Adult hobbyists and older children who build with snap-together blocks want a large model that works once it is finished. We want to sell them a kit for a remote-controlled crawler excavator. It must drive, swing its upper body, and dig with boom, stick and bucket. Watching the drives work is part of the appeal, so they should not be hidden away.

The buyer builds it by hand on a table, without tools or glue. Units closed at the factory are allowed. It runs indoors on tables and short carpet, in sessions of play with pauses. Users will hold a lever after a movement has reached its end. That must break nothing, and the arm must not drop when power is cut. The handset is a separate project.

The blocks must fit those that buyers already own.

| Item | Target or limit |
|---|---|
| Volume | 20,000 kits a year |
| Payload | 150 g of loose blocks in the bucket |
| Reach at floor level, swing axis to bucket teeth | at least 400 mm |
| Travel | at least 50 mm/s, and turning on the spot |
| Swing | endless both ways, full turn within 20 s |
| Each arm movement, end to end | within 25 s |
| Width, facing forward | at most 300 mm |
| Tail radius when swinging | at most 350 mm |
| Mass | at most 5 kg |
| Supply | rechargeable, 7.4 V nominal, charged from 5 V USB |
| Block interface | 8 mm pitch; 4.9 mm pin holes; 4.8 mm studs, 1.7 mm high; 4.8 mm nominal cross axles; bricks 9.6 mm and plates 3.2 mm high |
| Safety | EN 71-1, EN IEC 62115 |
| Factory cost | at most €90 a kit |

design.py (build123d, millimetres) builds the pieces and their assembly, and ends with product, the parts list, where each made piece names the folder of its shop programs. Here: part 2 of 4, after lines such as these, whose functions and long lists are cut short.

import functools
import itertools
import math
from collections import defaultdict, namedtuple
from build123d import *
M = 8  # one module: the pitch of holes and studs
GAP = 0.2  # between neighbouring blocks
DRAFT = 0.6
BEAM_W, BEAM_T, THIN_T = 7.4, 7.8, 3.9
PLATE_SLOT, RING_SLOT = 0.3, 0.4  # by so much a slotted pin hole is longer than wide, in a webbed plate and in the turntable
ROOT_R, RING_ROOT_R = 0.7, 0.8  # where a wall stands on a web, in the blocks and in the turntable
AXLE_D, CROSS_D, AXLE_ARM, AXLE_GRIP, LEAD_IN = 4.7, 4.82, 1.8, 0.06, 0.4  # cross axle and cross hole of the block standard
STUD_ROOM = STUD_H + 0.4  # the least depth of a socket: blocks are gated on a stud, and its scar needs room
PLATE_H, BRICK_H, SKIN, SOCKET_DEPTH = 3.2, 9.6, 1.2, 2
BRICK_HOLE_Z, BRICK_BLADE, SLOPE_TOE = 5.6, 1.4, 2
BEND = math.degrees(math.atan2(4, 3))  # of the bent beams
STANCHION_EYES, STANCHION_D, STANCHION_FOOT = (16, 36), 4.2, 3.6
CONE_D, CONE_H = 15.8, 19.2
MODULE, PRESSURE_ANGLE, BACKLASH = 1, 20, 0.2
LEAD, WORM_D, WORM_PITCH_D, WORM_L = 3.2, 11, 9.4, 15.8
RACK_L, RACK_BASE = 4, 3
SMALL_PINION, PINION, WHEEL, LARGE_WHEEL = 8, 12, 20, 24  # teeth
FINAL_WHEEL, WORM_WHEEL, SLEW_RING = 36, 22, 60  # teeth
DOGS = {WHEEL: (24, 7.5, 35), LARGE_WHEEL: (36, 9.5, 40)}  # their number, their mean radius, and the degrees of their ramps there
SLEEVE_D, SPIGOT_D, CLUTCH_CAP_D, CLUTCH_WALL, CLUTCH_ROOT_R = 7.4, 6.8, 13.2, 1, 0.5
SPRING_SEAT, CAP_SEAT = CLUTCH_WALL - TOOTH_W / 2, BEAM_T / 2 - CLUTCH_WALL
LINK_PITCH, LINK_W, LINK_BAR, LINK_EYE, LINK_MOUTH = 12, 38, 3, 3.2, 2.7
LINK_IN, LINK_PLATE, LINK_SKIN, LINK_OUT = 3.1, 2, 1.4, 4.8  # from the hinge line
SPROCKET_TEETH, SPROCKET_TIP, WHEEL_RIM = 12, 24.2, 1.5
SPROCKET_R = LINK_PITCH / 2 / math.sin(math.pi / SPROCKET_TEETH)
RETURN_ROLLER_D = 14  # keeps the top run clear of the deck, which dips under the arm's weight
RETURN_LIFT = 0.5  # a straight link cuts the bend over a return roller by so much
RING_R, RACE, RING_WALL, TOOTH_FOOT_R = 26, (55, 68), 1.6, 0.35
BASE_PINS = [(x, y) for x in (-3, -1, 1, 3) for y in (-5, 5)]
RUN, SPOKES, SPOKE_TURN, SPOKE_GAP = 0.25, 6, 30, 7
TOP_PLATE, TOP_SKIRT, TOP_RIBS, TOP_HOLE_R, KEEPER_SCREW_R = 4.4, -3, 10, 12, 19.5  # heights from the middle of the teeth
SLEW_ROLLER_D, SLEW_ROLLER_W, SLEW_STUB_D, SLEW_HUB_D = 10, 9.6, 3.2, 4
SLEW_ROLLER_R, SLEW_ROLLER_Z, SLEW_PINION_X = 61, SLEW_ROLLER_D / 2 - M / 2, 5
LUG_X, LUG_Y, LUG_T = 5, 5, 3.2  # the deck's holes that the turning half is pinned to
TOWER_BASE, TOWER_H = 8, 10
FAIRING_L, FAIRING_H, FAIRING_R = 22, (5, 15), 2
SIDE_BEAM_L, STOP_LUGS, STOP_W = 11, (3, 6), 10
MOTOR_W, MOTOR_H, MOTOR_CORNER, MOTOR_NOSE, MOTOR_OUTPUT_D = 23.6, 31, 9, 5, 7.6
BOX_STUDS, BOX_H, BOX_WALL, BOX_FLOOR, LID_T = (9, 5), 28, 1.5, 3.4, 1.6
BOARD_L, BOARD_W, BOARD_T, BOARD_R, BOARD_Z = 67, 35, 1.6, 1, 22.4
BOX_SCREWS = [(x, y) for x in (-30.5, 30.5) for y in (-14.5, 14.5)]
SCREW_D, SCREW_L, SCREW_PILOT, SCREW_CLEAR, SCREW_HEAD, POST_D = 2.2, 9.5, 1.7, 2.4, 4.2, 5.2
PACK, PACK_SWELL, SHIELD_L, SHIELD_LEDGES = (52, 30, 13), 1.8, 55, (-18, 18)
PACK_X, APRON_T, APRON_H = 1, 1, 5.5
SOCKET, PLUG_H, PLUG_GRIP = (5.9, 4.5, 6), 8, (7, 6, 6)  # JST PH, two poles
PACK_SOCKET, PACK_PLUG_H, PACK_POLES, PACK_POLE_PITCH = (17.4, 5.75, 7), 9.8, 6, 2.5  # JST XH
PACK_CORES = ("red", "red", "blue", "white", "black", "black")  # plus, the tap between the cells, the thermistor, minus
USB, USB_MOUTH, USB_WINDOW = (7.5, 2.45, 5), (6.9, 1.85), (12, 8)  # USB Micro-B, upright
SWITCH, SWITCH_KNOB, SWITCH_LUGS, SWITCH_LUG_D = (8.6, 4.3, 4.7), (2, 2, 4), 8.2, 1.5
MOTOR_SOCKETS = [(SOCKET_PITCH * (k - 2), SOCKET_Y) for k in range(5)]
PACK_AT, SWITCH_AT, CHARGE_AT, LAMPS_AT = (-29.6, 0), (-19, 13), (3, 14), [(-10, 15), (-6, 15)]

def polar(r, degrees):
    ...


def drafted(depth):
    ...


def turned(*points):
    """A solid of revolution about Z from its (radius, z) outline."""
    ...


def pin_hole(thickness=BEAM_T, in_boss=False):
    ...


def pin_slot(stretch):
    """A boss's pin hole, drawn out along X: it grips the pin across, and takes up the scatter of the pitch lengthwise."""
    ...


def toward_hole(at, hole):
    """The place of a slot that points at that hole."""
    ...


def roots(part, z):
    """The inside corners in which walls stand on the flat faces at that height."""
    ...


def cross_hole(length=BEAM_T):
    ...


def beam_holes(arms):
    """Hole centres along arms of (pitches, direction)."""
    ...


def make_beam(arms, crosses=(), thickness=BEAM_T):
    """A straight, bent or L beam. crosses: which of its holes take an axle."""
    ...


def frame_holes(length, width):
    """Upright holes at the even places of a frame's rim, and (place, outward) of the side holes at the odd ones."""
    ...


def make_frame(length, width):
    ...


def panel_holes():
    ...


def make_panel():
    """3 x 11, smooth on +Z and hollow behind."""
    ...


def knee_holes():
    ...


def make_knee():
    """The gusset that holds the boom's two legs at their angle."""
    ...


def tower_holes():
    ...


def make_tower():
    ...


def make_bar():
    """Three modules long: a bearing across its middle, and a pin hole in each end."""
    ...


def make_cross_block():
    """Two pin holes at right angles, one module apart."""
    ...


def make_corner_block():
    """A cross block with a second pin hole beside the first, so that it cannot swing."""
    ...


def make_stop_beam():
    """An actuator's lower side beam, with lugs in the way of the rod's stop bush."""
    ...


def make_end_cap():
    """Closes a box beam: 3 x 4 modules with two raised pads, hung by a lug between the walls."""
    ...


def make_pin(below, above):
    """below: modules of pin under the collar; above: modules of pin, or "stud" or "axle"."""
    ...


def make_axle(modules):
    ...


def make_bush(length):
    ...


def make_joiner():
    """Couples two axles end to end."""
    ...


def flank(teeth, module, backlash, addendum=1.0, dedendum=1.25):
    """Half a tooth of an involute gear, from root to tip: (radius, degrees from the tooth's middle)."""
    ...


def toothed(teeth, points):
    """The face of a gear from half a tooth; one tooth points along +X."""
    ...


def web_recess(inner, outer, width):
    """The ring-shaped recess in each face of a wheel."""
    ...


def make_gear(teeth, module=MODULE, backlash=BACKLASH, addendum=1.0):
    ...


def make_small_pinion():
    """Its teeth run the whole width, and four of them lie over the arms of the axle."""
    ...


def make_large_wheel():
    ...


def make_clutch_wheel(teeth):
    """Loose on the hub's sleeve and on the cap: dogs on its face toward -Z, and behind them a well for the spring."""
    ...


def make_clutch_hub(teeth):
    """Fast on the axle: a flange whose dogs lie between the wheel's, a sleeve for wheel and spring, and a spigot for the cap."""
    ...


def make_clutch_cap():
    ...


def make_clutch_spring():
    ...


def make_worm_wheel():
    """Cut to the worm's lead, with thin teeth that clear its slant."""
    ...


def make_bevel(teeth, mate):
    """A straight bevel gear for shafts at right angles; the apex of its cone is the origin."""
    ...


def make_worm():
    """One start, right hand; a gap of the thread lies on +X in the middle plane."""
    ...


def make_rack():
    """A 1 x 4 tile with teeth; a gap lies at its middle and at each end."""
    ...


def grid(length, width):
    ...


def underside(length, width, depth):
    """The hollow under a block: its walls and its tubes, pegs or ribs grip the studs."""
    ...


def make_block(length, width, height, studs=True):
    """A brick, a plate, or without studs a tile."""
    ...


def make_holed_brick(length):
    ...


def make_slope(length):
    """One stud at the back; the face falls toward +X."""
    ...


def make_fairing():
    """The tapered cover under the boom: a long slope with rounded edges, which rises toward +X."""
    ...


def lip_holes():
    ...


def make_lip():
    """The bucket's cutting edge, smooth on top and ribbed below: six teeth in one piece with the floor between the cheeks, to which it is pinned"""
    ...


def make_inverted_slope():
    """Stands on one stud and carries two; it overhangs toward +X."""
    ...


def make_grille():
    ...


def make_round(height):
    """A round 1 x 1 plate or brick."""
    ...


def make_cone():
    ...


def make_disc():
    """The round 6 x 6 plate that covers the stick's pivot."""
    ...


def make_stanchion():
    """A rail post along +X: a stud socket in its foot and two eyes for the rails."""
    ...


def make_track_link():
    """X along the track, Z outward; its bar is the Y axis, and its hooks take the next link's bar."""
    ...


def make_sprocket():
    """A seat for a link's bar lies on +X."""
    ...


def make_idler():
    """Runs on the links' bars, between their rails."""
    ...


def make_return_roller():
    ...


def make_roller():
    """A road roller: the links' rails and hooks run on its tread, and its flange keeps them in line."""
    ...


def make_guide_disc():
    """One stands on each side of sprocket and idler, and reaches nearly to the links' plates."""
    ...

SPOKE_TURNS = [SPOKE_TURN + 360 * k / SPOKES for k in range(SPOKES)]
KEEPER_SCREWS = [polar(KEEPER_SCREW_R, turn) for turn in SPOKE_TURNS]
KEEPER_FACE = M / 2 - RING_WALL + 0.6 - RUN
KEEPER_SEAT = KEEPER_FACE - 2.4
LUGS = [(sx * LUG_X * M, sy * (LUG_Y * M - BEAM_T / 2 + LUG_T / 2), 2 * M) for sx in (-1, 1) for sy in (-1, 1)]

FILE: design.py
def make_slew_roller():
    """It turns on its own thin stubs."""
    end, face = (RACE[1] - RACE[0]) / 2 + 0.3, SLEW_ROLLER_W / 2
    half = [(SLEW_HUB_D / 2 - 0.1, face), (SLEW_STUB_D / 2, face), (SLEW_STUB_D / 2, end - LEAD_IN), (SLEW_STUB_D / 2 - LEAD_IN, end), (0, end)]
    with BuildPart() as roller:
        with BuildSketch():
            Circle(SLEW_ROLLER_D / 2)
        extrude(amount=face, both=True, taper=DRAFT)
        add(web_recess(SLEW_HUB_D / 2 - 0.15, SLEW_ROLLER_D / 2 - SKIN, SLEW_ROLLER_W), mode=Mode.SUBTRACT)
        add(turned(*[(r, -z) for r, z in half[:0:-1]], *half[1:]))
    return roller.part


def make_turntable_base():
    """The fixed half: a race for the rollers, and above it the toothed ring. Its pin holes lie in z = 0.
    Acetal shrinks more than the frames' ABS, so they are slots that point at the axis."""
    low, high, lean = -BEAM_T / 2, M / 2, 0.12
    under, collar, ledge = high - RING_WALL, MODULE * (SLEW_RING / 2 + 1.5), high + RING_ROOT_R + 0.1  # the teeth stand on a collar, below the pinion
    with BuildPart() as base:
        add(turned((RING_R + 3.4, low), (RING_R + 5, low), (RING_R + 5 + lean, under), (RACE[1] - RING_WALL - lean, under), (RACE[1] - RING_WALL, low), (RACE[1], low), (RACE[1] - lean, high), (RING_R, high), (RING_R, under + 0.6), (RING_R + 3.4 - lean, under + 0.6)))
        add(turned((RACE[0], low), (RACE[0] + SKIN, low), (RACE[0] + SKIN + lean, under), (RACE[0] - lean, under)))
        with BuildSketch(Plane.XY.offset(high)):
            add(toothed(SLEW_RING, flank(SLEW_RING, MODULE, BACKLASH)))
        extrude(amount=M - GAP)
        add(turned((0, high), (collar, high), (collar, ledge), (0, ledge)))
        fillet(roots(base.part, ledge), TOOTH_FOOT_R)
        fillet(roots(base.part, high), RING_ROOT_R)
        add(turned((0, under), (RING_R + 0.02, under), (RING_R + 0.15, high + M), (0, high + M)), mode=Mode.SUBTRACT)
        with Locations(*[(M * x, M * y) for x, y in BASE_PINS]):
            add(turned((0, low), (BEAM_T / 2 - lean, low), (BEAM_T / 2, under), (0, under)))
        fillet(roots(base.part, under), RING_ROOT_R)
        fillet(roots(base.part, under + 0.6), 2 * RUN)  # clears the keeper's rim
        with Locations(*[toward_hole((M * x, M * y), (0, 0)) for x, y in BASE_PINS]):
            add(pin_slot(RING_SLOT), mode=Mode.SUBTRACT)
    return base.part


def make_turntable_keeper():
    """Screwed under the turning half at the factory; its rim hooks under the toothed ring."""
    r = RING_R + 2.9
    with BuildPart() as keeper:
        add(turned((TOP_HOLE_R, KEEPER_SEAT), (r - 2, KEEPER_SEAT), (r - 1.9, -2.5), (r - 0.1, -2.5), (r, KEEPER_FACE), (TOP_HOLE_R, KEEPER_FACE)))
        with Locations(*KEEPER_SCREWS):
            add(turned((0, KEEPER_FACE), (POST_D / 2 + 0.05, KEEPER_FACE), (POST_D / 2, M / 2), (0, M / 2)))
            add(turned((0, KEEPER_SEAT), (SCREW_CLEAR / 2, KEEPER_SEAT), (SCREW_CLEAR / 2 + 0.05, M / 2), (0, M / 2)), mode=Mode.SUBTRACT)
    return keeper.part


def make_turntable_top():
    """The turning half: a ribbed wheel with a spigot in the toothed ring, rollers between its two skirts, and four lugs that stand beside the rollers."""
    top, lean, spigot, clear = TOP_PLATE + RING_WALL, 0.1, RING_R - RUN, MODULE * (SLEW_RING / 2 + 2.2)
    skirts = [SLEW_ROLLER_R + side * (SLEW_ROLLER_W / 2 + RUN + RING_WALL / 2) + 0.2 * (side > 0) for side in (-1, 1)]
    with BuildPart() as wheel:
        add(turned((TOP_HOLE_R, TOP_PLATE), (RACE[1], TOP_PLATE), (RACE[1], top), (TOP_HOLE_R, top)))
        for r, low in ((spigot - RING_WALL / 2, -BEAM_T / 2), *((r, TOP_SKIRT) for r in skirts)):
            add(turned((r - RING_WALL / 2 + lean, low), (r + RING_WALL / 2 - lean, low), (r + RING_WALL / 2, TOP_PLATE), (r - RING_WALL / 2, TOP_PLATE)))
        for turn in SPOKE_TURNS:
            reach = (LUG_Y - 0.6) * M if turn % 180 == 90 else (LUG_X + 0.5) * M
            for level, to, start, end in ((top, TOP_RIBS, TOP_HOLE_R + 1, reach), (TOP_PLATE, TOP_SKIRT, clear, skirts[0])):
                with BuildSketch(Plane.XY.offset(level)):
                    with Locations(Rot(0, 0, turn) * Pos((start + end) / 2, 0)), GridLocations(0, SPOKE_GAP, 1, 2):
                        Rectangle(end - start, RING_WALL)
                extrude(amount=to - level, taper=DRAFT)
        with Locations(*KEEPER_SCREWS):
            add(turned((0, -M / 2), (POST_D / 2, -M / 2), (POST_D / 2 + lean, TOP_PLATE), (0, TOP_PLATE)))
        for x, y, z in LUGS:
            with BuildSketch(Plane.XY.offset(top)):
                with Locations((x, y)):
                    Rectangle(BEAM_W + 1, LUG_T)
            extrude(amount=z + BEAM_T / 2 - top, taper=DRAFT)
            with BuildSketch(Plane.XY.offset(top)):  # the pad on which the deck's beam stands
                with Locations((x, y - math.copysign(M / 2, y))):
                    Rectangle(RING_WALL + 0.4, M + 2)
            extrude(amount=z - BEAM_W / 2 - top, taper=DRAFT)
        within_skirt = lambda edge: edge.position_at(0).length < math.hypot(skirts[1], TOP_PLATE)
        fillet(roots(wheel.part, top) + roots(wheel.part, TOP_PLATE).filter_by(within_skirt), RING_ROOT_R)
        with PolarLocations(SLEW_ROLLER_R, SPOKES, SPOKE_TURN):
            add(roller_seat(), mode=Mode.SUBTRACT)
        with Locations((M * SLEW_PINION_X, 0, TOP_PLATE)):
            Cylinder(MODULE * (WHEEL / 2 + 2), RING_WALL, align=(Align.CENTER, Align.CENTER, Align.MIN), mode=Mode.SUBTRACT)
        with Locations(*KEEPER_SCREWS):
            add(turned((0, -M / 2), (SCREW_D / 2, -M / 2), (SCREW_PILOT / 2 + 0.03, 0.4 - M / 2), (SCREW_PILOT / 2 - 0.06, TOP_PLATE), (0, TOP_PLATE)), mode=Mode.SUBTRACT)
        with Locations(*[Plane(at, x_dir=(1, 0, 0), z_dir=(0, at[1], 0)) for at in LUGS]):
            add(lug_hole(), mode=Mode.SUBTRACT)
    return wheel.part


@functools.cache
def roller_seat():
    """X is radial: a window for the roller, and in each skirt a slot for its stub, open toward the race."""
    r, crown = (SLEW_STUB_D + GAP) / 2, SLEW_ROLLER_Z - GAP / 2 + 0.02
    with BuildPart() as seat:
        with BuildSketch(Plane.YZ):
            with Locations((0, crown)):
                Circle(r)
            Polygon((-r, crown), (-r - 0.1, TOP_SKIRT), (r + 0.1, TOP_SKIRT), (r, crown), align=None)
        extrude(amount=M, both=True)
        with Locations((0, 0, TOP_PLATE - RING_ROOT_R)):
            Box(SLEW_ROLLER_W + RUN, SLEW_ROLLER_D - 1, RING_WALL + RING_ROOT_R, align=(Align.CENTER, Align.CENTER, Align.MIN))
    return seat.part


@functools.cache
def lug_hole():
    """A cross hole made by one core from +Z."""
    ease = 2 * drafted(LUG_T)
    with BuildPart() as seat:
        for turn in (0, 90):
            with BuildSketch(Plane.XY.offset(LUG_T / 2 + 0.1)):
                Rectangle(CROSS_D + ease, AXLE_ARM - AXLE_GRIP + ease, rotation=turn)
            extrude(amount=-LUG_T - 0.2, taper=DRAFT)
    return seat.part


# ---------------------------------------------------------------- Bought gear motor: X is its axis, the tail's holes lie in x = 0

MOTOR_TAIL_HOLES = [(0, M * y, M * z) for y in (-1, 1) for z in (-1, 1)]
MOTOR_SIDE_HOLES = [(M * MOTOR_NOSE, y, z) for _, y, z in MOTOR_TAIL_HOLES]
MOTOR_FRONT_HOLES = [(M * MOTOR_NOSE, *polar(M, turn)) for turn in (0, 90, 180, 270)]
MOTOR_SEAM, MOTOR_NECK, MOTOR_FACE = 28, 35, M * MOTOR_NOSE + BEAM_T / 2


def make_motor_case():
    with BuildPart() as case:
        with BuildSketch(Plane.YZ.offset(M / 2 + GAP)):
            RectangleRounded(MOTOR_W, MOTOR_H, MOTOR_CORNER)
        extrude(amount=MOTOR_SEAM - M / 2 - GAP)
        chamfer(case.faces().sort_by(Axis.X)[0].edges(), 1.5)
        with BuildSketch(Plane.XZ.offset(M / 2 + 0.1)):
            with Locations((1.5, 0)):
                RectangleRounded(BEAM_W + 3, 2 * M + BEAM_W, 3)
        lug = extrude(amount=BEAM_T - 0.1)
        mirror(lug, Plane.XZ)
        with Locations(*[Plane(at, z_dir=(0, 1, 0)) for at in MOTOR_TAIL_HOLES]):
            add(pin_hole(), mode=Mode.SUBTRACT)
        with Locations(*[(M + 1, y, z * MOTOR_H / 2) for y in (-6, -3, 0, 3, 6) for z in (-1, 1)]):
            Box(M + 2, 1.2, 3.4, mode=Mode.SUBTRACT)
        with Locations(*[(MOTOR_SEAM - 5, y, z * MOTOR_H / 2) for y in (-2.2, 2.2) for z in (-1, 1)]):
            Box(2.4, 1.8, 2.4, mode=Mode.SUBTRACT)
    return case.part


def make_motor_nose():
    with BuildPart() as nose:
        with BuildSketch(Plane.YZ.offset(MOTOR_SEAM)):
            RectangleRounded(MOTOR_W, MOTOR_H, MOTOR_CORNER)
        with BuildSketch(Plane.YZ.offset(MOTOR_NECK)):
            RectangleRounded(MOTOR_W, MOTOR_W, 7)
        loft(ruled=True)
        with BuildSketch(Plane.YZ.offset(MOTOR_NECK)):
            RectangleRounded(MOTOR_W, MOTOR_W, 1.5)
        extrude(amount=MOTOR_FACE - MOTOR_NECK)
        with Locations(*[Plane(at, z_dir=(0, 1, 0)) for at in MOTOR_SIDE_HOLES], *[Plane(at, z_dir=(1, 0, 0)) for at in MOTOR_FRONT_HOLES]):
            add(pin_hole(), mode=Mode.SUBTRACT)
        with BuildSketch(Plane.YZ.offset(MOTOR_FACE)):
            Circle(MOTOR_OUTPUT_D / 2 + 0.1)
        extrude(amount=-1.5 * M, mode=Mode.SUBTRACT)
        with BuildSketch(Plane.YZ.offset(MOTOR_FACE - 1.5 * M)):
            Circle(MOTOR_OUTPUT_D / 2 + 1.6)
        extrude(amount=2.2, mode=Mode.SUBTRACT)
    return nose.part


def make_motor_output():
    """Z is its axis; the middle of its cross socket is the origin."""
    r, back = MOTOR_OUTPUT_D / 2, BEAM_T / 2 - 1.5 * M + 0.1
    with BuildPart() as output:
        add(turned((0, back), (r + 1.5, back), (r + 1.5, back + 2), (r, back + 2), (r, BEAM_T / 2), (0, BEAM_T / 2)))
        add(cross_hole(), mode=Mode.SUBTRACT)
    return output.part


# ---------------------------------------------------------------- Control box

BOX_L, BOX_W = (M * studs - GAP for studs in BOX_STUDS)
BOARD_TOP = BOARD_Z + BOARD_T
SCREW_SEAT = BOARD_TOP + LID_T
SHIELD_Z = BOX_FLOOR + PACK[2] + PACK_SWELL


def make_box():
    """Pressed on studs like a plate. The pack lies on its floor between four ledges, its shield on these, the board on four posts."""
    with BuildPart() as box:
        with BuildSketch(Plane.XY.offset(BOX_H)):
            RectangleRounded(BOX_L, BOX_W, 1)
        extrude(amount=-BOX_H, taper=DRAFT)
        with BuildSketch(Plane.XY.offset(BOX_H)):
            RectangleRounded(BOX_L - 2 * BOX_WALL, BOX_W - 2 * BOX_WALL, 0.8)
        extrude(amount=BOX_FLOOR - BOX_H, taper=DRAFT, mode=Mode.SUBTRACT)
        add(underside(*BOX_STUDS, STUD_ROOM), mode=Mode.SUBTRACT)
        with BuildSketch(Plane.XY.offset(BOX_FLOOR)):
            with Locations(*[(math.copysign(abs(x) + 2.6, x), y) for x, y in BOX_SCREWS]):
                Rectangle(3.6, SKIN + 0.2)
        extrude(amount=BOARD_Z - BOX_FLOOR - 1, taper=DRAFT)
        with BuildSketch(Plane.XY.offset(BOX_FLOOR)):
            with Locations(*[(x, side * (PACK[1] + BOX_W - BOX_WALL + 1) / 4) for x in SHIELD_LEDGES for side in (-1, 1)]):
                Rectangle(SKIN + 0.2, (BOX_W - BOX_WALL - PACK[1] - 1) / 2)
        extrude(amount=SHIELD_Z - BOX_FLOOR, taper=DRAFT)
        with Locations(*BOX_SCREWS):
            add(turned((0, BOX_FLOOR), (POST_D / 2 + 0.17, BOX_FLOOR), (POST_D / 2, BOARD_Z), (0, BOARD_Z)))
            add(turned((0, BOX_FLOOR + 2), (SCREW_PILOT / 2 - 0.1, BOX_FLOOR + 2), (SCREW_PILOT / 2 + 0.03, BOARD_Z - 0.4), (SCREW_D / 2, BOARD_Z), (0, BOARD_Z)), mode=Mode.SUBTRACT)
    return box.part


def make_shield():
    """Keeps the pack off the pins under the board, which holds it down by its two rims; an apron keeps it off its own plug."""
    width = 2 * (BOX_SCREWS[-1][1] + POST_D / 2 + 0.7)
    with BuildPart() as shield:
        with BuildSketch(Plane.XY.offset(SHIELD_Z)):
            Rectangle(SHIELD_L, width)
            with Locations(PACK_AT):
                Rectangle(PACK_SOCKET[1] + 1, PACK_SOCKET[0] + 1, mode=Mode.SUBTRACT)
        extrude(amount=SKIN)
        with BuildSketch(Plane.XY.offset(SHIELD_Z + SKIN)):
            with GridLocations(0, width - SKIN, 1, 2):
                Rectangle(SHIELD_L, SKIN)
        extrude(amount=BOARD_Z - SHIELD_Z - SKIN, taper=DRAFT)
        with BuildSketch(Plane.XY.offset(SHIELD_Z)):
            with Locations((PACK_AT[0] + (PACK_SOCKET[1] + 1 + APRON_T) / 2, 0)):
                Rectangle(APRON_T, PACK_SOCKET[0])
        extrude(amount=-APRON_H, taper=DRAFT)
        fillet(roots(shield.part, SHIELD_Z + SKIN), ROOT_R)
        fillet(roots(shield.part, SHIELD_Z).filter_by(Axis.Y).sort_by(Axis.X)[-1], ROOT_R)
    return shield.part


def make_box_lid():
    """Its four wells clamp the board on the posts; the sockets, the switch and the lamps have windows."""
    top, well = BOX_H + LID_T, SCREW_HEAD / 2 + 0.2
    with BuildPart() as lid:
        with BuildSketch(Plane.XY.offset(BOX_H)):
            RectangleRounded(BOX_L, BOX_W, 1)
        extrude(amount=LID_T, taper=DRAFT)
        with Locations(*BOX_SCREWS):
            add(turned((0, BOARD_TOP), (well + 1, BOARD_TOP), (well + 1.1, BOX_H), (0, BOX_H)))
            add(turned((0, BOARD_TOP), (SCREW_CLEAR / 2, BOARD_TOP), (SCREW_CLEAR / 2 + 0.03, SCREW_SEAT), (well, SCREW_SEAT), (well + 0.1, top), (0, top)), mode=Mode.SUBTRACT)
        with BuildSketch(Plane.XY.offset(top)):
            with Locations(*MOTOR_SOCKETS):
                RectangleRounded(SOCKET[0] + 1, SOCKET[1] + 1, 0.5)
            with Locations(SWITCH_AT):
                RectangleRounded(SWITCH[0] + 2, SWITCH[1] + 1, 1)
            with Locations(CHARGE_AT):
                RectangleRounded(*USB_WINDOW, 2)
            with Locations(*LAMPS_AT):
                Circle(1.2)
        extrude(amount=-LID_T, taper=1, mode=Mode.SUBTRACT)
    return lid.part


def make_board():
    with BuildPart() as board:
        with BuildSketch():
            RectangleRounded(BOARD_L, BOARD_W, BOARD_R)
            with Locations(*BOX_SCREWS):
                Circle(SCREW_CLEAR / 2, mode=Mode.SUBTRACT)
            with Locations(SWITCH_AT), GridLocations(SWITCH_LUGS, 0, 2, 1):
                Circle(SWITCH_LUG_D / 2, mode=Mode.SUBTRACT)
        extrude(amount=BOARD_T)
    return board.part


def make_pack():
    with BuildPart() as pack:
        Box(*PACK, align=(Align.CENTER, Align.CENTER, Align.MIN))
        fillet(pack.edges().filter_by(Axis.X), 2)
    return pack.part


def make_socket(length, width, height):
    with BuildPart() as socket:
        Box(length, width, height, align=(Align.CENTER, Align.CENTER, Align.MIN))
        with Locations((0, 0, 1.5)):
            Box(length - 1.1, width - 1.1, height, align=(Align.CENTER, Align.CENTER, Align.MIN), mode=Mode.SUBTRACT)
            Box(1.2, width, height, align=(Align.CENTER, Align.MIN, Align.MIN), mode=Mode.SUBTRACT)
    return socket.part


def make_plug(length, width, height, grip=None):
    """grip: the block that is moulded over it and its lead."""
    with BuildPart() as plug:
        with Locations((0, 0, 1.5)):
            Box(length - 1.08, width - 1.08, height - 1.5, align=(Align.CENTER, Align.CENTER, Align.MIN))
            Box(1, width / 2, height - 1.5, align=(Align.CENTER, Align.MIN, Align.MIN))
        with Locations((0, 0, height - 1)):
            Box(*(grip or (length, width, 1)), align=(Align.CENTER, Align.CENTER, Align.MIN))
    return plug.part


def make_usb_socket():
    with BuildPart() as socket:
        with BuildSketch():
            Rectangle(*USB[:2])
        extrude(amount=USB[2])
        with BuildSketch(Plane.XY.offset(USB[2])):
            Trapezoid(*USB_MOUTH, 68)
            with Locations((0, -0.3)):
                Rectangle(4.4, 0.6, mode=Mode.SUBTRACT)
        extrude(amount=-3.5, mode=Mode.SUBTRACT)
    return socket.part


def make_switch():
    with BuildPart() as switch:
        Box(*SWITCH, align=(Align.CENTER, Align.CENTER, Align.MIN))
        with Locations((1, 0, SWITCH[2])):
            Box(*SWITCH_KNOB, align=(Align.CENTER, Align.CENTER, Align.MIN))
    return switch.part


def make_screw():
    with BuildPart() as screw:
        add(turned((0, -SCREW_L), (0.2, -SCREW_L), (SCREW_D / 2, 0.8 * SCREW_D - SCREW_L), (SCREW_D / 2, 0), (SCREW_HEAD / 2, 0), (SCREW_HEAD / 2, 1.06), (1.4, 1.83), (0, 1.83)))
        with Locations((0, 0, 1.83)):
            for turn in (0, 90):
                Box(2, 0.5, 1.8, rotation=(0, 0, turn), mode=Mode.SUBTRACT)
    return screw.part


# ================================================================ The kit: what each block can be plugged into

X, Y, Z = Vector(1, 0, 0), Vector(0, 1, 0), Vector(0, 0, 1)
ABS, ACETAL, NYLON, SPRING_STEEL = "ABS", "acetal (POM)", "PA6", "spring steel"
Block = namedtuple("Block", "name material make sizes ports")
Port = namedtuple("Port", "kind at axis length")  # kind: hole, cross, socket, or the pin, axle and stud that go into them


def ports(kind, points, axis=Z, length=BEAM_T):
    return tuple(Port(kind, (*p, 0)[:3], tuple(axis), length) for p in points)


def shaped_beam(name, arms, crosses=(), thickness=BEAM_T):
    holes = beam_holes(arms)
    own = [ports("cross" if k in crosses else "hole", [p], length=thickness)[0] for k, p in enumerate(holes)]
    return Block(name, ABS, make_beam, (arms, crosses, thickness), tuple(own))


def beam(n):
    return shaped_beam(f"Beam {n}", ((n - 1, 0),))


def thin_beam(n):
    return shaped_beam(f"Thin beam {n}", ((n - 1, 0),), thickness=THIN_T)


def tie_beam(n):
    return shaped_beam(f"Tie beam {n}", ((n - 1, 0),), (0, n - 1), THIN_T)


def two_way(name, make, sizes, holes):
    upright, sideways = holes
    return Block(name, ABS, make, sizes, ports("hole", upright) + tuple(Port("hole", at, out, BEAM_T) for at, out in sideways))


def frame(width, length):
    return two_way(f"Frame {width}x{length}", make_frame, (length, width), frame_holes(length, width))


def axle(n):
    return Block(f"Axle {n}", ACETAL, make_axle, (n,), ports("axle", [(0, 0)], length=M * n))


def steel_axle(n):
    return axle(n)._replace(name=f"Steel axle {n}", material=None)


def on_axle(name, material, make, *sizes, at=0, length=BEAM_T):
    return Block(name, material, make, sizes, ports("cross", [(0, 0, at)], length=length))


def pin(name, below, above):
    modules = below + (above if isinstance(above, int) else 0)
    own = ports("pin", [(0, 0, M * (modules / 2 - below))], length=M * modules)
    own += {"stud": ports("stud", [(0, 0)]), "axle": ports("axle", [(0, 0, M / 2)], length=M)}.get(above, ())
    return Block(name, ACETAL, make_pin, (below, above), own)


def studded(name, make, sizes, under, on, height, more=()):
    return Block(name, ABS, make, sizes, ports("socket", under) + ports("stud", [(x, y, height) for x, y in on]) + more)


def brick(length, width=1):
    return studded(f"Brick {width}x{length}", make_block, (length, width, BRICK_H), grid(length, width), grid(length, width), BRICK_H)


def plate(length, width=1):
    return studded(f"Plate {width}x{length}", make_block, (length, width, PLATE_H), grid(length, width), grid(length, width), PLATE_H)


def tile(length, width=1):
    return studded(f"Tile {width}x{length}", make_block, (length, width, PLATE_H, False), grid(length, width), [], 0)


def grille(length=2, width=1):
    return studded("Grille tile", make_grille, (), grid(length, width), [], 0)


def holed_brick(length):
    holes = ports("hole", [(x, 0, BRICK_HOLE_Z) for x, _ in grid(length - 1, 1)], Y)
    return studded(f"Holed brick 1x{length}", make_holed_brick, (length,), grid(length, 1), grid(length, 1), BRICK_H, holes)


def slope(length):
    return studded(f"Slope 1x{length}", make_slope, (length,), grid(length, 1), grid(length, 1)[:1], BRICK_H)


def bought(name, make, own=(), sizes=()):
    return Block(name, None, make, sizes, own)


L_SMALL = shaped_beam("L beam 2x4", ((3, 0), (1, 90)))
L_SMALL_KEYED = shaped_beam("Keyed L beam 2x4", ((3, 0), (1, 90)), (4,))
L_KEYED = shaped_beam("Keyed L beam 3x5", ((4, 0), (2, 90)), (6,))
BENT_SHORT = shaped_beam("Bent beam 4x4", ((3, 0), (3, BEND)), (0, 6))
BENT_LONG = shaped_beam("Bent beam 4x6", ((5, 0), (3, BEND)), (0, 8))
ROCKER = shaped_beam("Rocker 6", ((5, 0),), (0,), THIN_T)
PANEL = two_way("Panel 3x11", make_panel, (), panel_holes())
KNEE = Block("Knee plate", ABS, make_knee, (), ports("hole", knee_holes()[0]))
TOWER = Block("Tower plate", ABS, make_tower, (), ports("hole", tower_holes()[0]) + ports("cross", tower_holes()[1]))
BAR = two_way("Bearing bar", make_bar, (), ([(0, 0)], [((s * M, 0, 0), (s, 0, 0)) for s in (1, -1)]))
CROSS_BLOCK = Block("Cross block", ABS, make_cross_block, (), ports("hole", [(0, 0)]) + ports("hole", [(M, 0)], Y))
CORNER_BLOCK = Block("Corner block", ABS, make_corner_block, (), CROSS_BLOCK.ports + ports("hole", [(0, M)]))
STOP_BEAM = Block("Stop beam", ABS, make_stop_beam, (), beam(SIDE_BEAM_L).ports)
LIP = two_way("Bucket lip", make_lip, (), ([], lip_holes()))
END_CAP = Block("End cap", ABS, make_end_cap, (), ports("hole", [(0, 0)], Y))
PIN, LONG_PIN, STUD_PIN = pin("Pin", 1, 1), pin("Long pin", 1, 2), pin("Stud pin", 1, "stud")
AXLE_PIN, LONG_AXLE_PIN = pin("Axle pin", 1, "axle"), pin("Long axle pin", 2, "axle")
BUSH, HALF_BUSH = on_axle("Bush", ABS, make_bush, BEAM_T), on_axle("Half bush", ABS, make_bush, THIN_T, length=THIN_T)
JOINER = Block("Axle joiner", ABS, make_joiner, (), ports("cross", [(0, 0, -M / 2), (0, 0, M / 2)]))
GEARS = {teeth: on_axle(f"Gear {teeth}", material, make_gear, teeth) for teeth, material in ((PINION, ACETAL), (WHEEL, NYLON), (FINAL_WHEEL, NYLON))}
GEARS |= {SMALL_PINION: on_axle(f"Gear {SMALL_PINION}", ACETAL, make_small_pinion), LARGE_WHEEL: on_axle(f"Gear {LARGE_WHEEL}", NYLON, make_large_wheel)}
CLUTCH_WHEELS = {teeth: Block(f"Clutch wheel {teeth}", NYLON, make_clutch_wheel, (teeth,), ()) for teeth in DOGS}

CLUTCH_HUBS = {teeth: on_axle(f"Clutch hub {teeth}", ACETAL, make_clutch_hub, teeth) for teeth in DOGS}
CLUTCH_CAP, CLUTCH_SPRING = Block("Clutch cap", ACETAL, make_clutch_cap, (), ()), Block("Clutch spring", SPRING_STEEL, make_clutch_spring, (), ())
BEVEL_PINION = on_axle(f"Bevel gear {PINION}", ACETAL, make_bevel, PINION, WHEEL, at=M + 1, length=THIN_T)
BEVEL_WHEEL = on_axle(f"Bevel gear {WHEEL}", NYLON, make_bevel, WHEEL, PINION, at=M)
WORM, SLEW_WHEEL = on_axle("Worm", ACETAL, make_worm, length=WORM_L), on_axle("Worm wheel", NYLON, make_worm_wheel)
SPROCKET, ROLLER, DISC = on_axle("Sprocket", ABS, make_sprocket), on_axle("Track roller", ABS, make_roller), on_axle("Pivot disc", ABS, make_disc, length=PLATE_H)
IDLER, GUIDE_DISC, RETURN_ROLLER = on_axle("Idler", ABS, make_idler), on_axle("Guide disc", ABS, make_guide_disc), on_axle("Return roller", ABS, make_return_roller)
RACK = studded("Rack", make_rack, (), grid(RACK_L, 1), [], 0)
FAIRING = studded("Fairing", make_fairing, (), grid(FAIRING_L, 1), [], 0)
INVERTED_SLOPE = studded("Inverted slope", make_inverted_slope, (), grid(2, 1)[:1], grid(2, 1), BRICK_H)
ROUND_PLATE, ROUND_BRICK = (studded(f"Round {name}", make_round, (high,), [(0, 0)], [(0, 0)], high) for name, high in (("plate", PLATE_H), ("brick", BRICK_H)))
CONE = studded("Cone", make_cone, (), [(0, 0)], [(0, 0)], CONE_H)
STANCHION = Block("Stanchion", ABS, make_stanchion, (), ports("socket", [(0, 0)], X) + ports("cross", [(x, 0) for x in STANCHION_EYES]))
TRACK_LINK = Block("Track link", ACETAL, make_track_link, (), ())
SLEW_ROLLER = Block("Slew roller", NYLON, make_slew_roller, (), ())
TURNTABLE_BASE = Block("Turntable base", ACETAL, make_turntable_base, (), ports("hole", [(M * x, M * y) for x, y in BASE_PINS]))
TURNTABLE_KEEPER = Block("Turntable keeper", ABS, make_turntable_keeper, (), ())
TURNTABLE_TOP = Block("Turntable top", ABS, make_turntable_top, (), ports("cross", LUGS, Y, LUG_T))
BOX = studded("Control box", make_box, (), grid(*BOX_STUDS), [], 0)
BOX_LID, BOARD = Block("Control box lid", ABS, make_box_lid, (), ()), Block("Control board", "FR4", make_board, (), ())
SHIELD = Block("Pack shield", ABS, make_shield, (), ())
MOTOR_CASE = bought("Motor case", make_motor_case, ports("hole", MOTOR_TAIL_HOLES, Y))
MOTOR_NOSE_CAP = bought("Motor nose", make_motor_nose, ports("hole", MOTOR_SIDE_HOLES, Y) + ports("hole", MOTOR_FRONT_HOLES, X))
MOTOR_OUTPUT = bought("Motor output", make_motor_output, ports("cross", [(0, 0)]))
BATTERY, SCREW, POWER_SWITCH = bought("Battery pack", make_pack), bought("Box screw", make_screw), bought("Power switch", make_switch)
LEAD_SOCKET, LEAD_PLUG = bought("Lead socket", make_socket, sizes=SOCKET), bought("Lead plug", make_plug, sizes=(*SOCKET[:2], PLUG_H, PLUG_GRIP))
BATTERY_SOCKET, BATTERY_PLUG = bought("Pack socket", make_socket, sizes=PACK_SOCKET), bought("Pack plug", make_plug, sizes=(*PACK_SOCKET[:2], PACK_PLUG_H))
CHARGE_SOCKET, KEEPER_SCREW = bought("Charging socket", make_usb_socket), bought("Turntable screw", make_screw)


@functools.cache
def solid(block):
    return block.make(*block.sizes)


@functools.cache
def corners(block):
    box = solid(block).bounding_box(optimal=False)
    return list(itertools.product(*zip(box.min, box.max)))


class Copy:
    """One block in its place."""

    def __init__(self, block, colour, plane, body):
        self.block, self.colour, self.plane, self.body = block, colour, plane, body
        self.piece = f"{block.name} {colour}" if block.material and colour else block.name
        self.origin, self.axes = tuple(plane.origin), [tuple(v) for v in (plane.x_dir, plane.y_dir, plane.z_dir)]
        self.members, self.name, self.entry = [self], None, {}

    def toward(self, v):
        return tuple(sum(c * axis[k] for c, axis in zip(v, self.axes)) for k in range(3))

    def at(self, p):
        return tuple(o + c for o, c in zip(self.origin, self.toward(p)))


class Unit:
    """Blocks that are put together aside, in this order, and then go in as one."""

    def __init__(self, name):
        self.name, self.items, self.entry = name, [], {}

    @property
    def members(self):
        return [copy for item in self.items for copy in item.members]


class Bench:
    """Where blocks are placed: a unit that they go into, the body that they move with, and a grid of modules."""

    def __init__(self, unit, body, plane=Plane.XY):
        self.unit, self.body, self.plane = unit, body, plane

    def point(self, at):
        return self.plane.origin + self.toward(at) * M

    def toward(self, v):
        x, y, z = v
        return self.plane.x_dir * x + self.plane.y_dir * y + self.plane.z_dir * z

    def grid(self, at=(0, 0, 0), x=X, z=Z, body=None):
        return Bench(self.unit, body or self.body, Plane(self.point(at), x_dir=self.toward(x), z_dir=self.toward(z)))

    def enter(self, item, way=None, path=None, **words):
        """way: where it comes from, if its pins and studs don't tell; path: moves in modules from its place outward."""
        item.entry = words | ({"from": self.toward(way)} if way is not None else {}) | ({"path": [tuple(self.toward(move) * M) for move in path]} if path else {})
        self.unit.items.append(item)
        return item

    def aside(self, name, body=None, **how):
        return Bench(self.enter(Unit(name), **how), body or self.body, self.plane)

    def put(self, block, colour, at, x=X, z=Z, y=None, spin=0, body=None, **how):
        """x, and y or z: where the block's own axes point; spin turns it about its z."""
        z = x.cross(y) if y is not None else z
        x = x if abs(x.dot(z)) < 0.5 else Z if abs(z.Z) < 0.5 else X
        x = x * math.cos(math.radians(spin)) + z.cross(x) * math.sin(math.radians(spin))
        return self.enter(Copy(block, colour, self.grid(at, x, z).plane, body or self.body), **how)


# ---- Laying bricks, plates and tiles on a grid of studs

BRICKS = [(8, 1), (6, 1), (4, 1), (3, 1), (2, 1), (1, 1)]
WIDE_BRICKS = [(4, 2), *BRICKS]
PLATES = [(8, 6), (8, 4), (4, 4), (8, 2), (4, 2), (8, 1), (3, 2), (6, 1), (2, 2), (4, 1), (3, 1), (2, 1), (1, 1)]
STRIP_TILES = [(6, 1), (4, 1), (3, 1), (2, 1), (1, 1)]
TILES = [(6, 2), (4, 2), (2, 2), *STRIP_TILES]
COURSE, LAYER = BRICK_H / M, PLATE_H / M


def area(i0, i1, j0, j1):
    return {(i, j) for i in range(i0, i1 + 1) for j in range(j0, j1 + 1)}


def ring(i0, i1, j0, j1):
    return area(i0, i1, j0, j1) - area(i0 + 1, i1 - 1, j0 + 1, j1 - 1)


def lay(bench, kind, sizes, colour, cells, level, across=False, backward=False, **how):
    """Covers the cells with the largest blocks that fit, lengthwise or across, from one corner or the other."""
    left, step = set(cells), -1 if backward else 1
    while left:
        i, j = (max if backward else min)(left)
        for (length, width), turn in itertools.product(sizes, (across, not across)):
            di, dj = (width, length) if turn else (length, width)
            under = {(i + step * a, j + step * b) for a in range(di) for b in range(dj)}
            if under <= left:
                break
        left -= under
        bench.put(kind(length, width), colour, (i + step * (di - 1) / 2, j + step * (dj - 1) / 2, level), Y if turn else X, **how)


def wall(bench, colour, cells, courses, level=0, sizes=BRICKS):
    """Courses of bricks; every other one is laid from the far corner, so that the joints break."""
    for course in courses:
        lay(bench, brick, sizes, colour, cells, level + course * COURSE, across=course % 2 == 1, backward=course % 2 == 1)


def railing(bench, name, feet, length, eyes=STANCHION_EYES, beads=()):
    """Stanchions, threaded on axles of that length, for the studs at feet. beads: where half bushes sit on the lowest axle."""
    first, last = Vector(feet[0]), Vector(feet[-1])
    rail, along = bench.aside(name + " rail"), (last - first).normalized()
    rail.put(STANCHION, "black", first, Z, along)
    for eye in eyes:
        rail.put(axle(length), "black", (first + last) / 2 + Z * (eye / M), Z, along, way=along)
    for place in beads:
        rail.put(HALF_BUSH, "light grey", first + along * place + Z * (eyes[0] / M), Z, along, way=along)
    for foot in feet[1:]:
        rail.put(STANCHION, "black", foot, Z, along, way=along)


# ---- Pins, joins and the order of assembly follow from where the blocks stand


PIN_ROUNDS = [((PIN,), 1), ((PIN,), 2), ((STUD_PIN,), 1), ((STUD_PIN,), 2), ((PIN, STUD_PIN), 3)]  # the frame has its two pins a pair before the cladding has any
PIN_SPAN = 9  # modules between two friction pins of one pair of blocks: farther apart, the scatter of the pitch would bind them


def key(*numbers):
    return tuple(round(n + 0.00137, 1) for n in numbers)


def dot(a, b):
    return sum(p * q for p, q in zip(a, b))


def lines_of(copies):
    """All holes, pins and axles, sorted onto the straight lines that they lie on: for each line, [(place along it, its axis, copy, port)]."""
    lines = defaultdict(list)
    for copy in copies:
        for port in copy.block.ports:
            if port.kind not in ("stud", "socket"):
                at, axis = copy.at(port.at), copy.toward(port.axis)
                axis = axis if dot(axis, (0.3, 0.5, 0.81)) > 0 else tuple(-c for c in axis)
                along = dot(at, axis)
                lines[key(*(p - along * c for p, c in zip(at, axis)), *(100 * c for c in axis))].append((along, axis, copy, port))
    return lines.values()


def sockets_of(copies):
    return {key(*copy.at(port.at)): copy for copy in copies for port in copy.block.ports if port.kind == "socket"}


def add_pins(model):
    """Pins neighbours of one body together through free holes that meet, as far apart as PIN_SPAN allows; stud pins carry plates on beams."""
    copies, wanted, taken = model.members, defaultdict(list), set()
    sockets = sockets_of(copies)
    for line in lines_of(copies):
        filled = [(along, port.length / 2) for along, _, _, port in line if port.kind in ("pin", "axle")]
        free = [(along, axis, copy, copy.at(port.at)) for along, axis, copy, port in line if port.kind == "hole" and port.length == BEAM_T and all(abs(along - a) > half + 1 for a, half in filled)]
        for along, axis, copy, at in free:
            for other_along, _, other, other_at in free:
                if abs(other_along - along - M) < 0.05 and other.body == copy.body:
                    wanted[tuple(sorted((copy, other), key=copies.index))].append((PIN, Vector(at) + Vector(axis) * M / 2, Vector(axis), {at, other_at}))
            for way in (Vector(axis), -Vector(axis)):
                other = sockets.get(key(*(Vector(at) + way * M / 2)))
                if other and other.body == copy.body and dot(other.axes[2], way) > 0.9:
                    wanted[copy, other].append((STUD_PIN, Vector(at) + way * M / 2, way, {at}))
    placed = defaultdict(list)
    for kinds, most in PIN_ROUNDS:
        for pair in sorted(wanted, key=lambda pair: len(wanted[pair])):
            distances = lambda at: [round((at - p).length, 3) for p in placed[pair] or [wanted[pair][-1][1]]]
            choices = [c for c in wanted[pair] if c[0] in kinds and not c[3] & taken and max(distances(c[1])) <= M * PIN_SPAN]
            if choices and len(placed[pair]) < most:
                block, at, axis, holes = max(choices, key=lambda c: min(distances(c[1])))
                placed[pair].append(at)
                taken |= holes
                put_before(model, pair, Copy(block, "black" if block is PIN else "grey", Plane(at, z_dir=axis), pair[0].body))


def put_before(unit, pair, new):
    """A pin goes into the earlier of its two blocks just before the later one comes."""
    first, second = (next(k for k, item in enumerate(unit.items) if copy in item.members) for copy in pair)
    if first == second:
        put_before(unit.items[first], pair, new)
    else:
        unit.items.insert(max(first, second), new)


def find_joins(copies):
    """{(male, female): (join, the way in which the male is drawn out)}"""
    found, sockets = {}, sockets_of(copies)
    for line in lines_of(copies):
        for (along, axis, male, plug), (seat_along, _, female, seat) in itertools.permutations(line, 2):
            join = {("pin", "hole"): "snap", ("axle", "cross"): "press"}.get((plug.kind, seat.kind))
            if join and male.body == female.body and abs(along - seat_along) < plug.length / 2:
                found[male, female] = join, Vector(axis) * math.copysign(1, dot(male.origin, axis) - seat_along)
    for male in copies:
        for port in male.block.ports:
            if port.kind == "stud" and (female := sockets.get(key(*male.at(port.at)))):
                found[male, female] = "press", -Vector(male.toward(port.axis))
    return found


def steps_of(unit, pulls):
    """Each block or unit comes in along the pins and studs that hold it to what is already there."""
    steps, there, outline, reach = [], set(), [copy.at(p) for copy in unit.members for p in corners(copy.block)], {}
    for item in unit.items:
        entry, members = dict(item.entry), item.members
        if isinstance(item, Unit):
            steps.append({"group": item.name, "steps": steps_of(item, pulls)})
        if "path" not in entry and "in_place" not in entry:
            way = entry.get("from") or next((way for copy in members for other, way in pulls[copy] if other in there), Z)
            way = tuple(round(c, 6) + 0.0 for c in way)
            reach[way] = reach.get(way) or max(dot(p, way) for p in outline)
            entry |= {"from": way, "travel": math.ceil(reach[way] - min(dot(copy.at(p), way) for copy in members for p in corners(copy.block))) + 2}
        last = steps[-1] if steps else {}
        if entry.pop("together", False):
            last["put"].append(item.name)
        elif isinstance(item, Copy) and item.block in (PIN, STUD_PIN) and "from" in entry and last.get("from") == entry["from"] and last["put"][0].startswith(item.piece):
            last["put"].append(item.name)
            last["travel"] = max(last["travel"], entry["travel"])
        else:
            steps.append({"put": ["@" + item.name if isinstance(item, Unit) else item.name], **entry})
        there.update(members)
    return steps


# ================================================================ The excavator. Places are in modules unless they say mm.

# ---- The pose, degrees
SLEW, BOOM_TILT, STICK_TILT = 15, 4.4, 7

# ---- Undercarriage: x toward the rear, y to the right, z up from the sprockets' axis
AXLE_HEIGHT = 28  # mm
SPROCKET_X, TRACK_Y, BOX_Y, TRACK_LINKS = 16, 12, 8, 55
SEAT_ANGLE = 120  # of the sprocket's seat that holds the first link
ROAD_ROLLERS, RETURN_ROLLERS = [(x, -1) for x in (-10, -2, 2, 10)], [(x, 3) for x in (-7, 7)]
CROSS_SHAFT = (-8, 1)
TRACK_SHAFTS = [(-SPROCKET_X, 0), (-13, 0), (-10, 0), CROSS_SHAFT]  # from the sprocket back toward the motor
TRACK_MESHES = [(FINAL_WHEEL, PINION, BOX_Y + 2), (LARGE_WHEEL, LARGE_WHEEL, BOX_Y), (LARGE_WHEEL, PINION, BOX_Y)]  # teeth of each shaft and the next, and where they lie
TRACK_MOTOR_Y, TURNTABLE_Z, TAIL_X = 2, 4, 14

# ---- Upper body: from the slew axis, at the height of the deck's holes
DECK_Z = 7  # above the sprockets' axis
DECK_TOP = (BRICK_H - BRICK_HOLE_Z + PLATE_H) / M
BOOM_FOOT, LIFT_FOOT, LIFT_Y = (1, TOWER_H), (-11, 1), 5
SLEW_WORM_X, SLEW_WORM_Z, UPPER_BOX_X, LEAD_LEVEL = 3, 3, 11, 7
DECK_FRONT, DECK_REAR, DECK_SIDE, WALKWAY_SIDE = -7, 30, 12, 17  # rows of studs
STEP_REAR, STEP_SIDE = -3, 15
DECK_RIBS, BALCONY_JOISTS = (DECK_FRONT, 0, 6, 14, 22), (12, 17, 23, 29)

# ---- Boom: from the stick's pivot toward the bend, and up
BOOM_FRONT, BOOM_REAR = 31, 29
LIFT_EYE, CROWD_FOOT = (28, -4), (31, 4)
FAIRING_AT, BOOM_BUTTON, HOSE_CLIPS = 5, (13, 1), (4, 16)

# ---- Stick: from its pivot down, and forward
STICK_FACE, CROWD_EYE, TIP_KNEE = 6, (-8, 0), (-5, 6)
STICK_BACK = (3, 3, 1, 1, 1, 1, 2, 2, 2, 3, 3, 3, 3, 4, 4)  # where each row of tiles ends
TIP_FOOT = (TIP_KNEE[0] - polar(3, BEND)[0], TIP_KNEE[1] + polar(3, BEND)[1])
ROCKER_PIVOT, BUCKET_PIVOT, ROCKER_L = (16, 6), (20, 4), 5
ROCKER_STOP = 19  # the rockers land on it before the linkage comes to dead centre
BUCKET_LUG, BUCKET_DEPTH = (-4, -1), 10  # from the bucket's pivot: the link's eye, and the holes along its floor
BUCKET_MOUTH = (3, 2, 1, 1, 0)  # where each course of its cheeks ends

# ---- Actuators: from the motor's tail along the rod, and toward the worm
WORM_LEVEL, GEAR_AT, LONG_COLLAR, SHORT_COLLAR, ROD_EYE = 2, 6, 19, 18, 15
LIFT_GEARS = (SMALL_PINION, LARGE_WHEEL)  # of the boom's and the bucket's actuators

# ---- Ranges from the pose, degrees. The rods' stops end them all but the bucket's curl: there the actuator lands on the stick, and the rockers on their stop
BOOM_RANGE, STICK_RANGE, BUCKET_RANGE = (-26.4, 15.8), (-36.4, 41.1), (-11.8, 77.5)
LINK_RANGE = (-1, 60)  # from straight

# ---- One motor at 7.4 V
MOTOR_RATED, MOTOR_SPEED = 0.05, 1500  # N m, degrees a second under load
MOTOR_PEAK = 0.1  # N m: its driver holds it to 0.75 A, two thirds of the stall current
CLUTCH_SLIP = {WHEEL: 0.105, LARGE_WHEEL: 0.165}  # N m at an actuator's worm: more than the motor's rated torque gives there, less than its peak
SPUR_YIELD, WORM_YIELD = 0.9, 0.16  # the worm's counts its thrust faces and the rod's guides
WIRE_D, HOSE_D = 1.2, 3  # mm: a core of 0.2 mm2, and a dummy hose
THRUST = 2000 * math.pi / LEAD * SPUR_YIELD * WORM_YIELD  # N for each N m of the motor, before the ratio of the gear pair

SIDES = {"left": -1, "right": 1}
joints, stops, loops, couples, drives, other_joins, chain_joins, cables = [], [], [], [], [], [], [], []


def mesh(angle, teeth, mate, toward):
    """Where a tooth of the mate points, if a tooth of this gear points at angle and the mate lies toward that heading."""
    return toward + 180 + 180 / mate - (angle - toward) * teeth / mate


def hinge(name, on, bench, at, axis, **words):
    joints.append({"name": name, "type": "hinge", "on": on, "moves": name, "at": tuple(bench.point(at)), "axis": tuple(bench.toward(axis)), **words})


def couple(follows, drive, ratio, follower, driver, **words):
    couples.append({"follows": follows, "drive": drive, "ratio": ratio, "between": [follower, driver], **words})


def drive(joint, motor, ratio, gain, peak=MOTOR_PEAK):
    """gain: N m at the joint for each N m of the motor; ratio: turns of the motor for one of the joint; peak: the most that the motor can pass on."""
    drives.append({"joint": joint, "by": motor, "rated": round(MOTOR_RATED * gain, 2), "peak": round(peak * gain, 2), "speed": round(MOTOR_SPEED / ratio, 1)})


def wire(way, d, colour="black", aside=0):
    """way: (bench, place, heading) from the motor or pack to the board; aside: mm beside that way, across its last bend."""
    places = [(bench.body, bench.point(at), bench.toward(heading).normalized()) for bench, at, heading in way]
    before, through = places[-1][2], []
    side = before.cross(places[-2][2]).normalized()
    for body, at, heading in reversed(places):
        side, before = side - (before + heading) * (side.dot(heading) / (1 + before.dot(heading))), heading
        through.insert(0, (body, at + side * aside, heading))
    cables.append({"d": d, "finish": colour + " plastic", "through": through})


def lead(way):
    """A flat lead: two cores side by side."""
    for side in SIDES.values():
        wire(way, WIRE_D, aside=side * (WIRE_D + 0.1) / 2)


def motor_tail(bench, y=0, z=0):
    return bench, ((M / 2 + GAP) / M, y, z), -X


def into(upper, plug):
    """The end of a lead's way on the upper body: level over the control box, and down into its plug."""
    bench, at, _ = plug
    x, y, _ = upper.plane.to_local_coords(bench.point(at)) / M
    return [(upper, (x - 3, y, LEAD_LEVEL), X), (upper, (x - 1.3, y, LEAD_LEVEL), X), plug]


def gear_motor(bench, name, spin, shaft=2):
    """A motor on the bench's grid with an axle in its socket; the output is a body of that name."""
    motor = bench.aside(name)
    case, nose = motor.put(MOTOR_CASE, None, (0, 0, 0)), motor.put(MOTOR_NOSE_CAP, None, (0, 0, 0), together=True)
    output = motor.put(MOTOR_OUTPUT, None, (MOTOR_NOSE, 0, 0), -Z, X, spin=spin, body=name, together=True)
    motor.put(axle(shaft), "black", (MOTOR_NOSE + (shaft - 1) / 2, 0, 0), -Z, X, spin=spin, body=name, way=X)
    hinge(name, bench.body, bench, (MOTOR_NOSE, 0, 0), X)
    return motor, [case, output]


def clutch_gear(bench, teeth, colour, spin):
    """One part of the kit, closed at the factory. When its rod is stopped, the wheel rides over the hub's dogs and the motor runs on, either way."""
    # Dogs, sleeve and spring seats have a film of silicone grease. Short of an overload, wheel and hub turn as one body
    stack = lambda block, shade, z=0, up=Z: bench.put(block, shade, (0, 0, z / M), X, up, spin=spin, way=Z)
    centre, wheel = stack(CLUTCH_HUBS[teeth], colour), stack(CLUTCH_WHEELS[teeth], colour)
    stack(CLUTCH_SPRING, None, SPRING_SEAT)
    cap = stack(CLUTCH_CAP, "black", CAP_SEAT + CLUTCH_WALL / 2, -Z)
    other_joins.append((cap, centre, "weld"))  # ultrasonic, down to the shoulder; the shear joint's 0.2 mm of interference is drawn as melted
    return wheel


def control_box(bench, name, plugs):
    """On the bench's grid of studs."""
    box, mm = bench.aside(name), lambda x, y, z=BOARD_TOP: Vector(x, y, z) / M
    tray = box.put(BOX, "grey", (0, 0, 0), way=Z)
    other_joins.append((box.put(BATTERY, None, mm(PACK_X, 0, BOX_FLOOR), way=Z), tray, "glue"))
    box.put(SHIELD, "grey", (0, 0, 0), way=Z)
    card = box.aside(name + " board", way=Z)
    board = card.put(BOARD, None, mm(0, 0, BOARD_Z), way=Z)
    sockets = [card.put(LEAD_SOCKET, None, mm(*at), way=Z) for at in MOTOR_SOCKETS]
    controls = [card.put(block, None, mm(*at), way=Z) for block, at in ((POWER_SWITCH, SWITCH_AT), (CHARGE_SOCKET, CHARGE_AT))]
    pack_socket, pack_plug = (card.put(block, None, mm(*PACK_AT, BOARD_Z), Y, -Z, way=-Z) for block in (BATTERY_SOCKET, BATTERY_PLUG))
    other_joins.extend([(pack_plug, pack_socket, "press"), *((part, board, "solder") for part in (*sockets, *controls, pack_socket))])
    box.put(BOX_LID, "dark grey", (0, 0, 0), way=Z)
    for at in BOX_SCREWS:
        box.put(SCREW, None, mm(*at, SCREW_SEAT), way=Z)
    for k in plugs:
        other_joins.append((box.put(LEAD_PLUG, None, mm(*MOTOR_SOCKETS[k]), way=Z), sockets[k], "press"))
    mouth, end = BOARD_Z - PACK_PLUG_H, PACK_X - PACK[0] / 2
    for k, colour in enumerate(PACK_CORES):  # the pack's lead has 40 mm of slack, which lies folded under the plug
        y = PACK_POLE_PITCH * ((PACK_POLES - 1) / 2 - k)
        wire([(bench, mm(end, y, mouth - (end - PACK_AT[0])), -X), (bench, mm(PACK_AT[0], y, mouth), Z)], WIRE_D, colour)
    return [(bench, mm(*MOTOR_SOCKETS[k], BOARD_TOP + PLUG_H - 1 + PLUG_GRIP[2]), -Z) for k in plugs]


# ---------------------------------------------------------------- Undercarriage


def track_path(start, slack):
    """The hinge line of a track as (x, z) in mm, finely stepped, counter-clockwise from the angle start on the sprocket; slack stands behind the idler."""
    wheels = [(-SPROCKET_X * M, 0, SPROCKET_R), (SPROCKET_X * M + slack, 0, SPROCKET_R)] + [(x * M, z * M, RETURN_ROLLER_D / 2 + LINK_IN + RETURN_LIFT) for x, z in RETURN_ROLLERS[::-1]]
    normals = [math.degrees(math.atan2(b[1] - a[1], b[0] - a[0]) - math.acos((a[2] - b[2]) / math.dist(a[:2], b[:2]))) for a, b in zip(wheels, wheels[1:] + wheels[:1])]
    points = []
    for (x, z, r), enters, leaves in zip(wheels + wheels[:1], [start, *normals], normals + normals[:1]):
        points += [(x + polar(r, a)[0], z + polar(r, a)[1]) for a in (enters + (leaves - enters) % 360 * n / 90 for n in range(91))]
    return points


@functools.cache
def track_hinges(turn=0):
    """The links' hinges, one pitch apart, when the sprocket has turned by so many degrees; the slack is such that the loop closes."""
    slack = 0
    for _ in range(12):
        a, *path = track_path(SEAT_ANGLE + turn, slack)
        hinges = [a]
        while len(hinges) <= TRACK_LINKS:
            while math.dist(path[0], hinges[-1]) < LINK_PITCH:
                a = path.pop(0)
            way = (Vector(path[0]) - Vector(a)).normalized()
            along = (Vector(a) - Vector(hinges[-1])).dot(way)
            a = tuple(Vector(a) + way * (math.sqrt(along**2 + LINK_PITCH**2 - math.dist(a, hinges[-1]) ** 2) - along))[:2]
            hinges.append(a)
        slack += (Vector(hinges[-1]) - Vector(hinges[0])).dot(Vector(polar(1, SEAT_ANGLE + turn + 90))) / 2
    return hinges


def track_bends(turn=0):
    """By how many degrees each link is turned from the one before it; the first from the chord of the sprocket's seat before it."""
    hinges = [tuple(Vector(polar(SPROCKET_R, SEAT_ANGLE + turn - 360 / SPROCKET_TEETH)) - X * SPROCKET_X * M), *track_hinges(turn)]
    headings = [math.degrees(math.atan2(c[1] - a[1], c[0] - a[0])) for a, c in zip(hinges, hinges[1:])]
    return [(after - before + 180) % 360 - 180 for before, after in zip(headings, headings[1:])]


def driving(turn):
    """The joints of both tracks when the sprockets have turned forward by so many degrees."""
    moves = {f"{word} track": -turn for word in SIDES}
    for k, (bend, drawn) in enumerate(zip(track_bends(turn), track_bends()), 1):
        moves |= {f"{word} link {k}": round(bend - drawn, 3) for word in SIDES}
    return moves


def train_phases():
    phases = [-SEAT_ANGLE]
    for a, b, (teeth, mate, _) in zip(TRACK_SHAFTS, TRACK_SHAFTS[1:], TRACK_MESHES):
        phases.append(mesh(phases[-1], teeth, mate, -math.degrees(math.atan2(b[1] - a[1], b[0] - a[0]))))
    return phases


def track(b, word, side, ends):
    """Each half is snapped together round its wheel, link by link from its hook end; then the halves are snapped into a loop."""
    hinges, links = track_hinges(), {}
    spans = list(zip(hinges, hinges[1:]))
    low, high = (k for k, (a, c) in enumerate(spans) if a[0] * c[0] <= 0)
    for (name, x), block, half in zip(ends.items(), (SPROCKET, IDLER), (range(high, len(spans) + low), range(low, high))):
        part = b.aside(name + " half", path=[(0, 0, 1), (2 * SPROCKET_X, 0, 0)] if links else None)
        part.put(block, "brown", (x, side * TRACK_Y, 0), X, Y, spin=-SEAT_ANGLE, body=name)
        for k in (k % len(spans) for k in reversed(half)):
            (x0, z0), (x1, z1) = spans[k]
            along = Vector(x1 - x0, 0, z1 - z0).normalized()
            links[k] = part.put(TRACK_LINK, "black", (x0 / M, side * TRACK_Y, z0 / M), along, Y.cross(along), way=Y.cross(along), body=f"{word} link {k + 1}")
    chain_joins.extend((links[k], links[(k + 1) % len(spans)], "snap") for k in links)  # a bar that has snapped into its hooks stays free to swing

    for k, ((x, z), bend) in enumerate(zip(hinges, track_bends())):
        on, swing = (links[k - 1].body, [round(end - bend, 1) for end in LINK_RANGE]) if k else (f"{word} track", [-math.ceil(bend) - 1, 1])
        hinge(links[k].body, on, b, (x / M, side * TRACK_Y, z / M), -Y, limp=True, range=swing)
    loops.append({"between": [links[len(spans) - 1].body, links[0].body], "at": links[0].origin, "axis": (0, 1, 0)})


def centre_frame(b):
    """Two decks of open frames with the track motors between them."""
    (shaft_x, shaft_z), motors = CROSS_SHAFT, {}
    nose_x = shaft_x + 2

    def nose_mounts(bench, y, z):
        """Cross blocks inside a frame's front rim: each motor's nose is pinned between two of them."""
        for side in SIDES.values():
            bench.put(PIN, "black", (nose_x - 0.5, side * (y + 1), z), Z, X, path=[X * 1.5, Z * 2])
            bench.put(CROSS_BLOCK, "black", (nose_x, side * y, z), Y * side, path=[X * 1.5, Z * 2])

    for x in (-7, 1, 9):
        b.put(frame(7, 11), "black", (x + 6, -5, -1), Y)
    b.put(beam(5), "dark grey", (shaft_x, -2, -1), Y, X)
    nose_mounts(b, TRACK_MOTOR_Y + 1, -1)
    tails = {}
    for word, side in SIDES.items():
        spin = 180 / PINION - side * train_phases()[-1] * WHEEL / PINION
        tail = b.grid((nose_x + MOTOR_NOSE, side * TRACK_MOTOR_Y, shaft_z), -X, -Y * side)
        tails[side] = motor_tail(tail)
        motor, motors[word] = gear_motor(tail, f"{word} track motor", -spin)
        motors[word].append(motor.put(BEVEL_PINION, "dark grey", (MOTOR_NOSE + 2, 0, 0), -Z, -X, spin=spin, body=f"{word} track motor", way=X))
    upper = b.aside("motor frame", way=Z)
    for bench, x in ((upper, -7), (b, 1)):
        bench.put(frame(7, 11), "black", (x + 6, -5, 3), Y)
    nose_mounts(upper, TRACK_MOTOR_Y - 1, 3)
    b.put(frame(5, 11), "black", (TAIL_X, -5, 0), Y, X, way=Z)

    # The cross shafts end in a hanger on the upper rim, so that each bevel wheel runs between two bearings
    hanger = b.aside("shaft hanger", way=-X)
    hanger.put(CROSS_BLOCK, "black", (shaft_x, 0, shaft_z + 2), -Z, X)
    hanger.put(LONG_PIN, "black", (shaft_x, -0.5, shaft_z + 1), X, Y, way=-Y)
    for side in SIDES.values():
        hanger.put(beam(3), "black", (shaft_x, side, shaft_z), Z, Y)
    return motors, tails
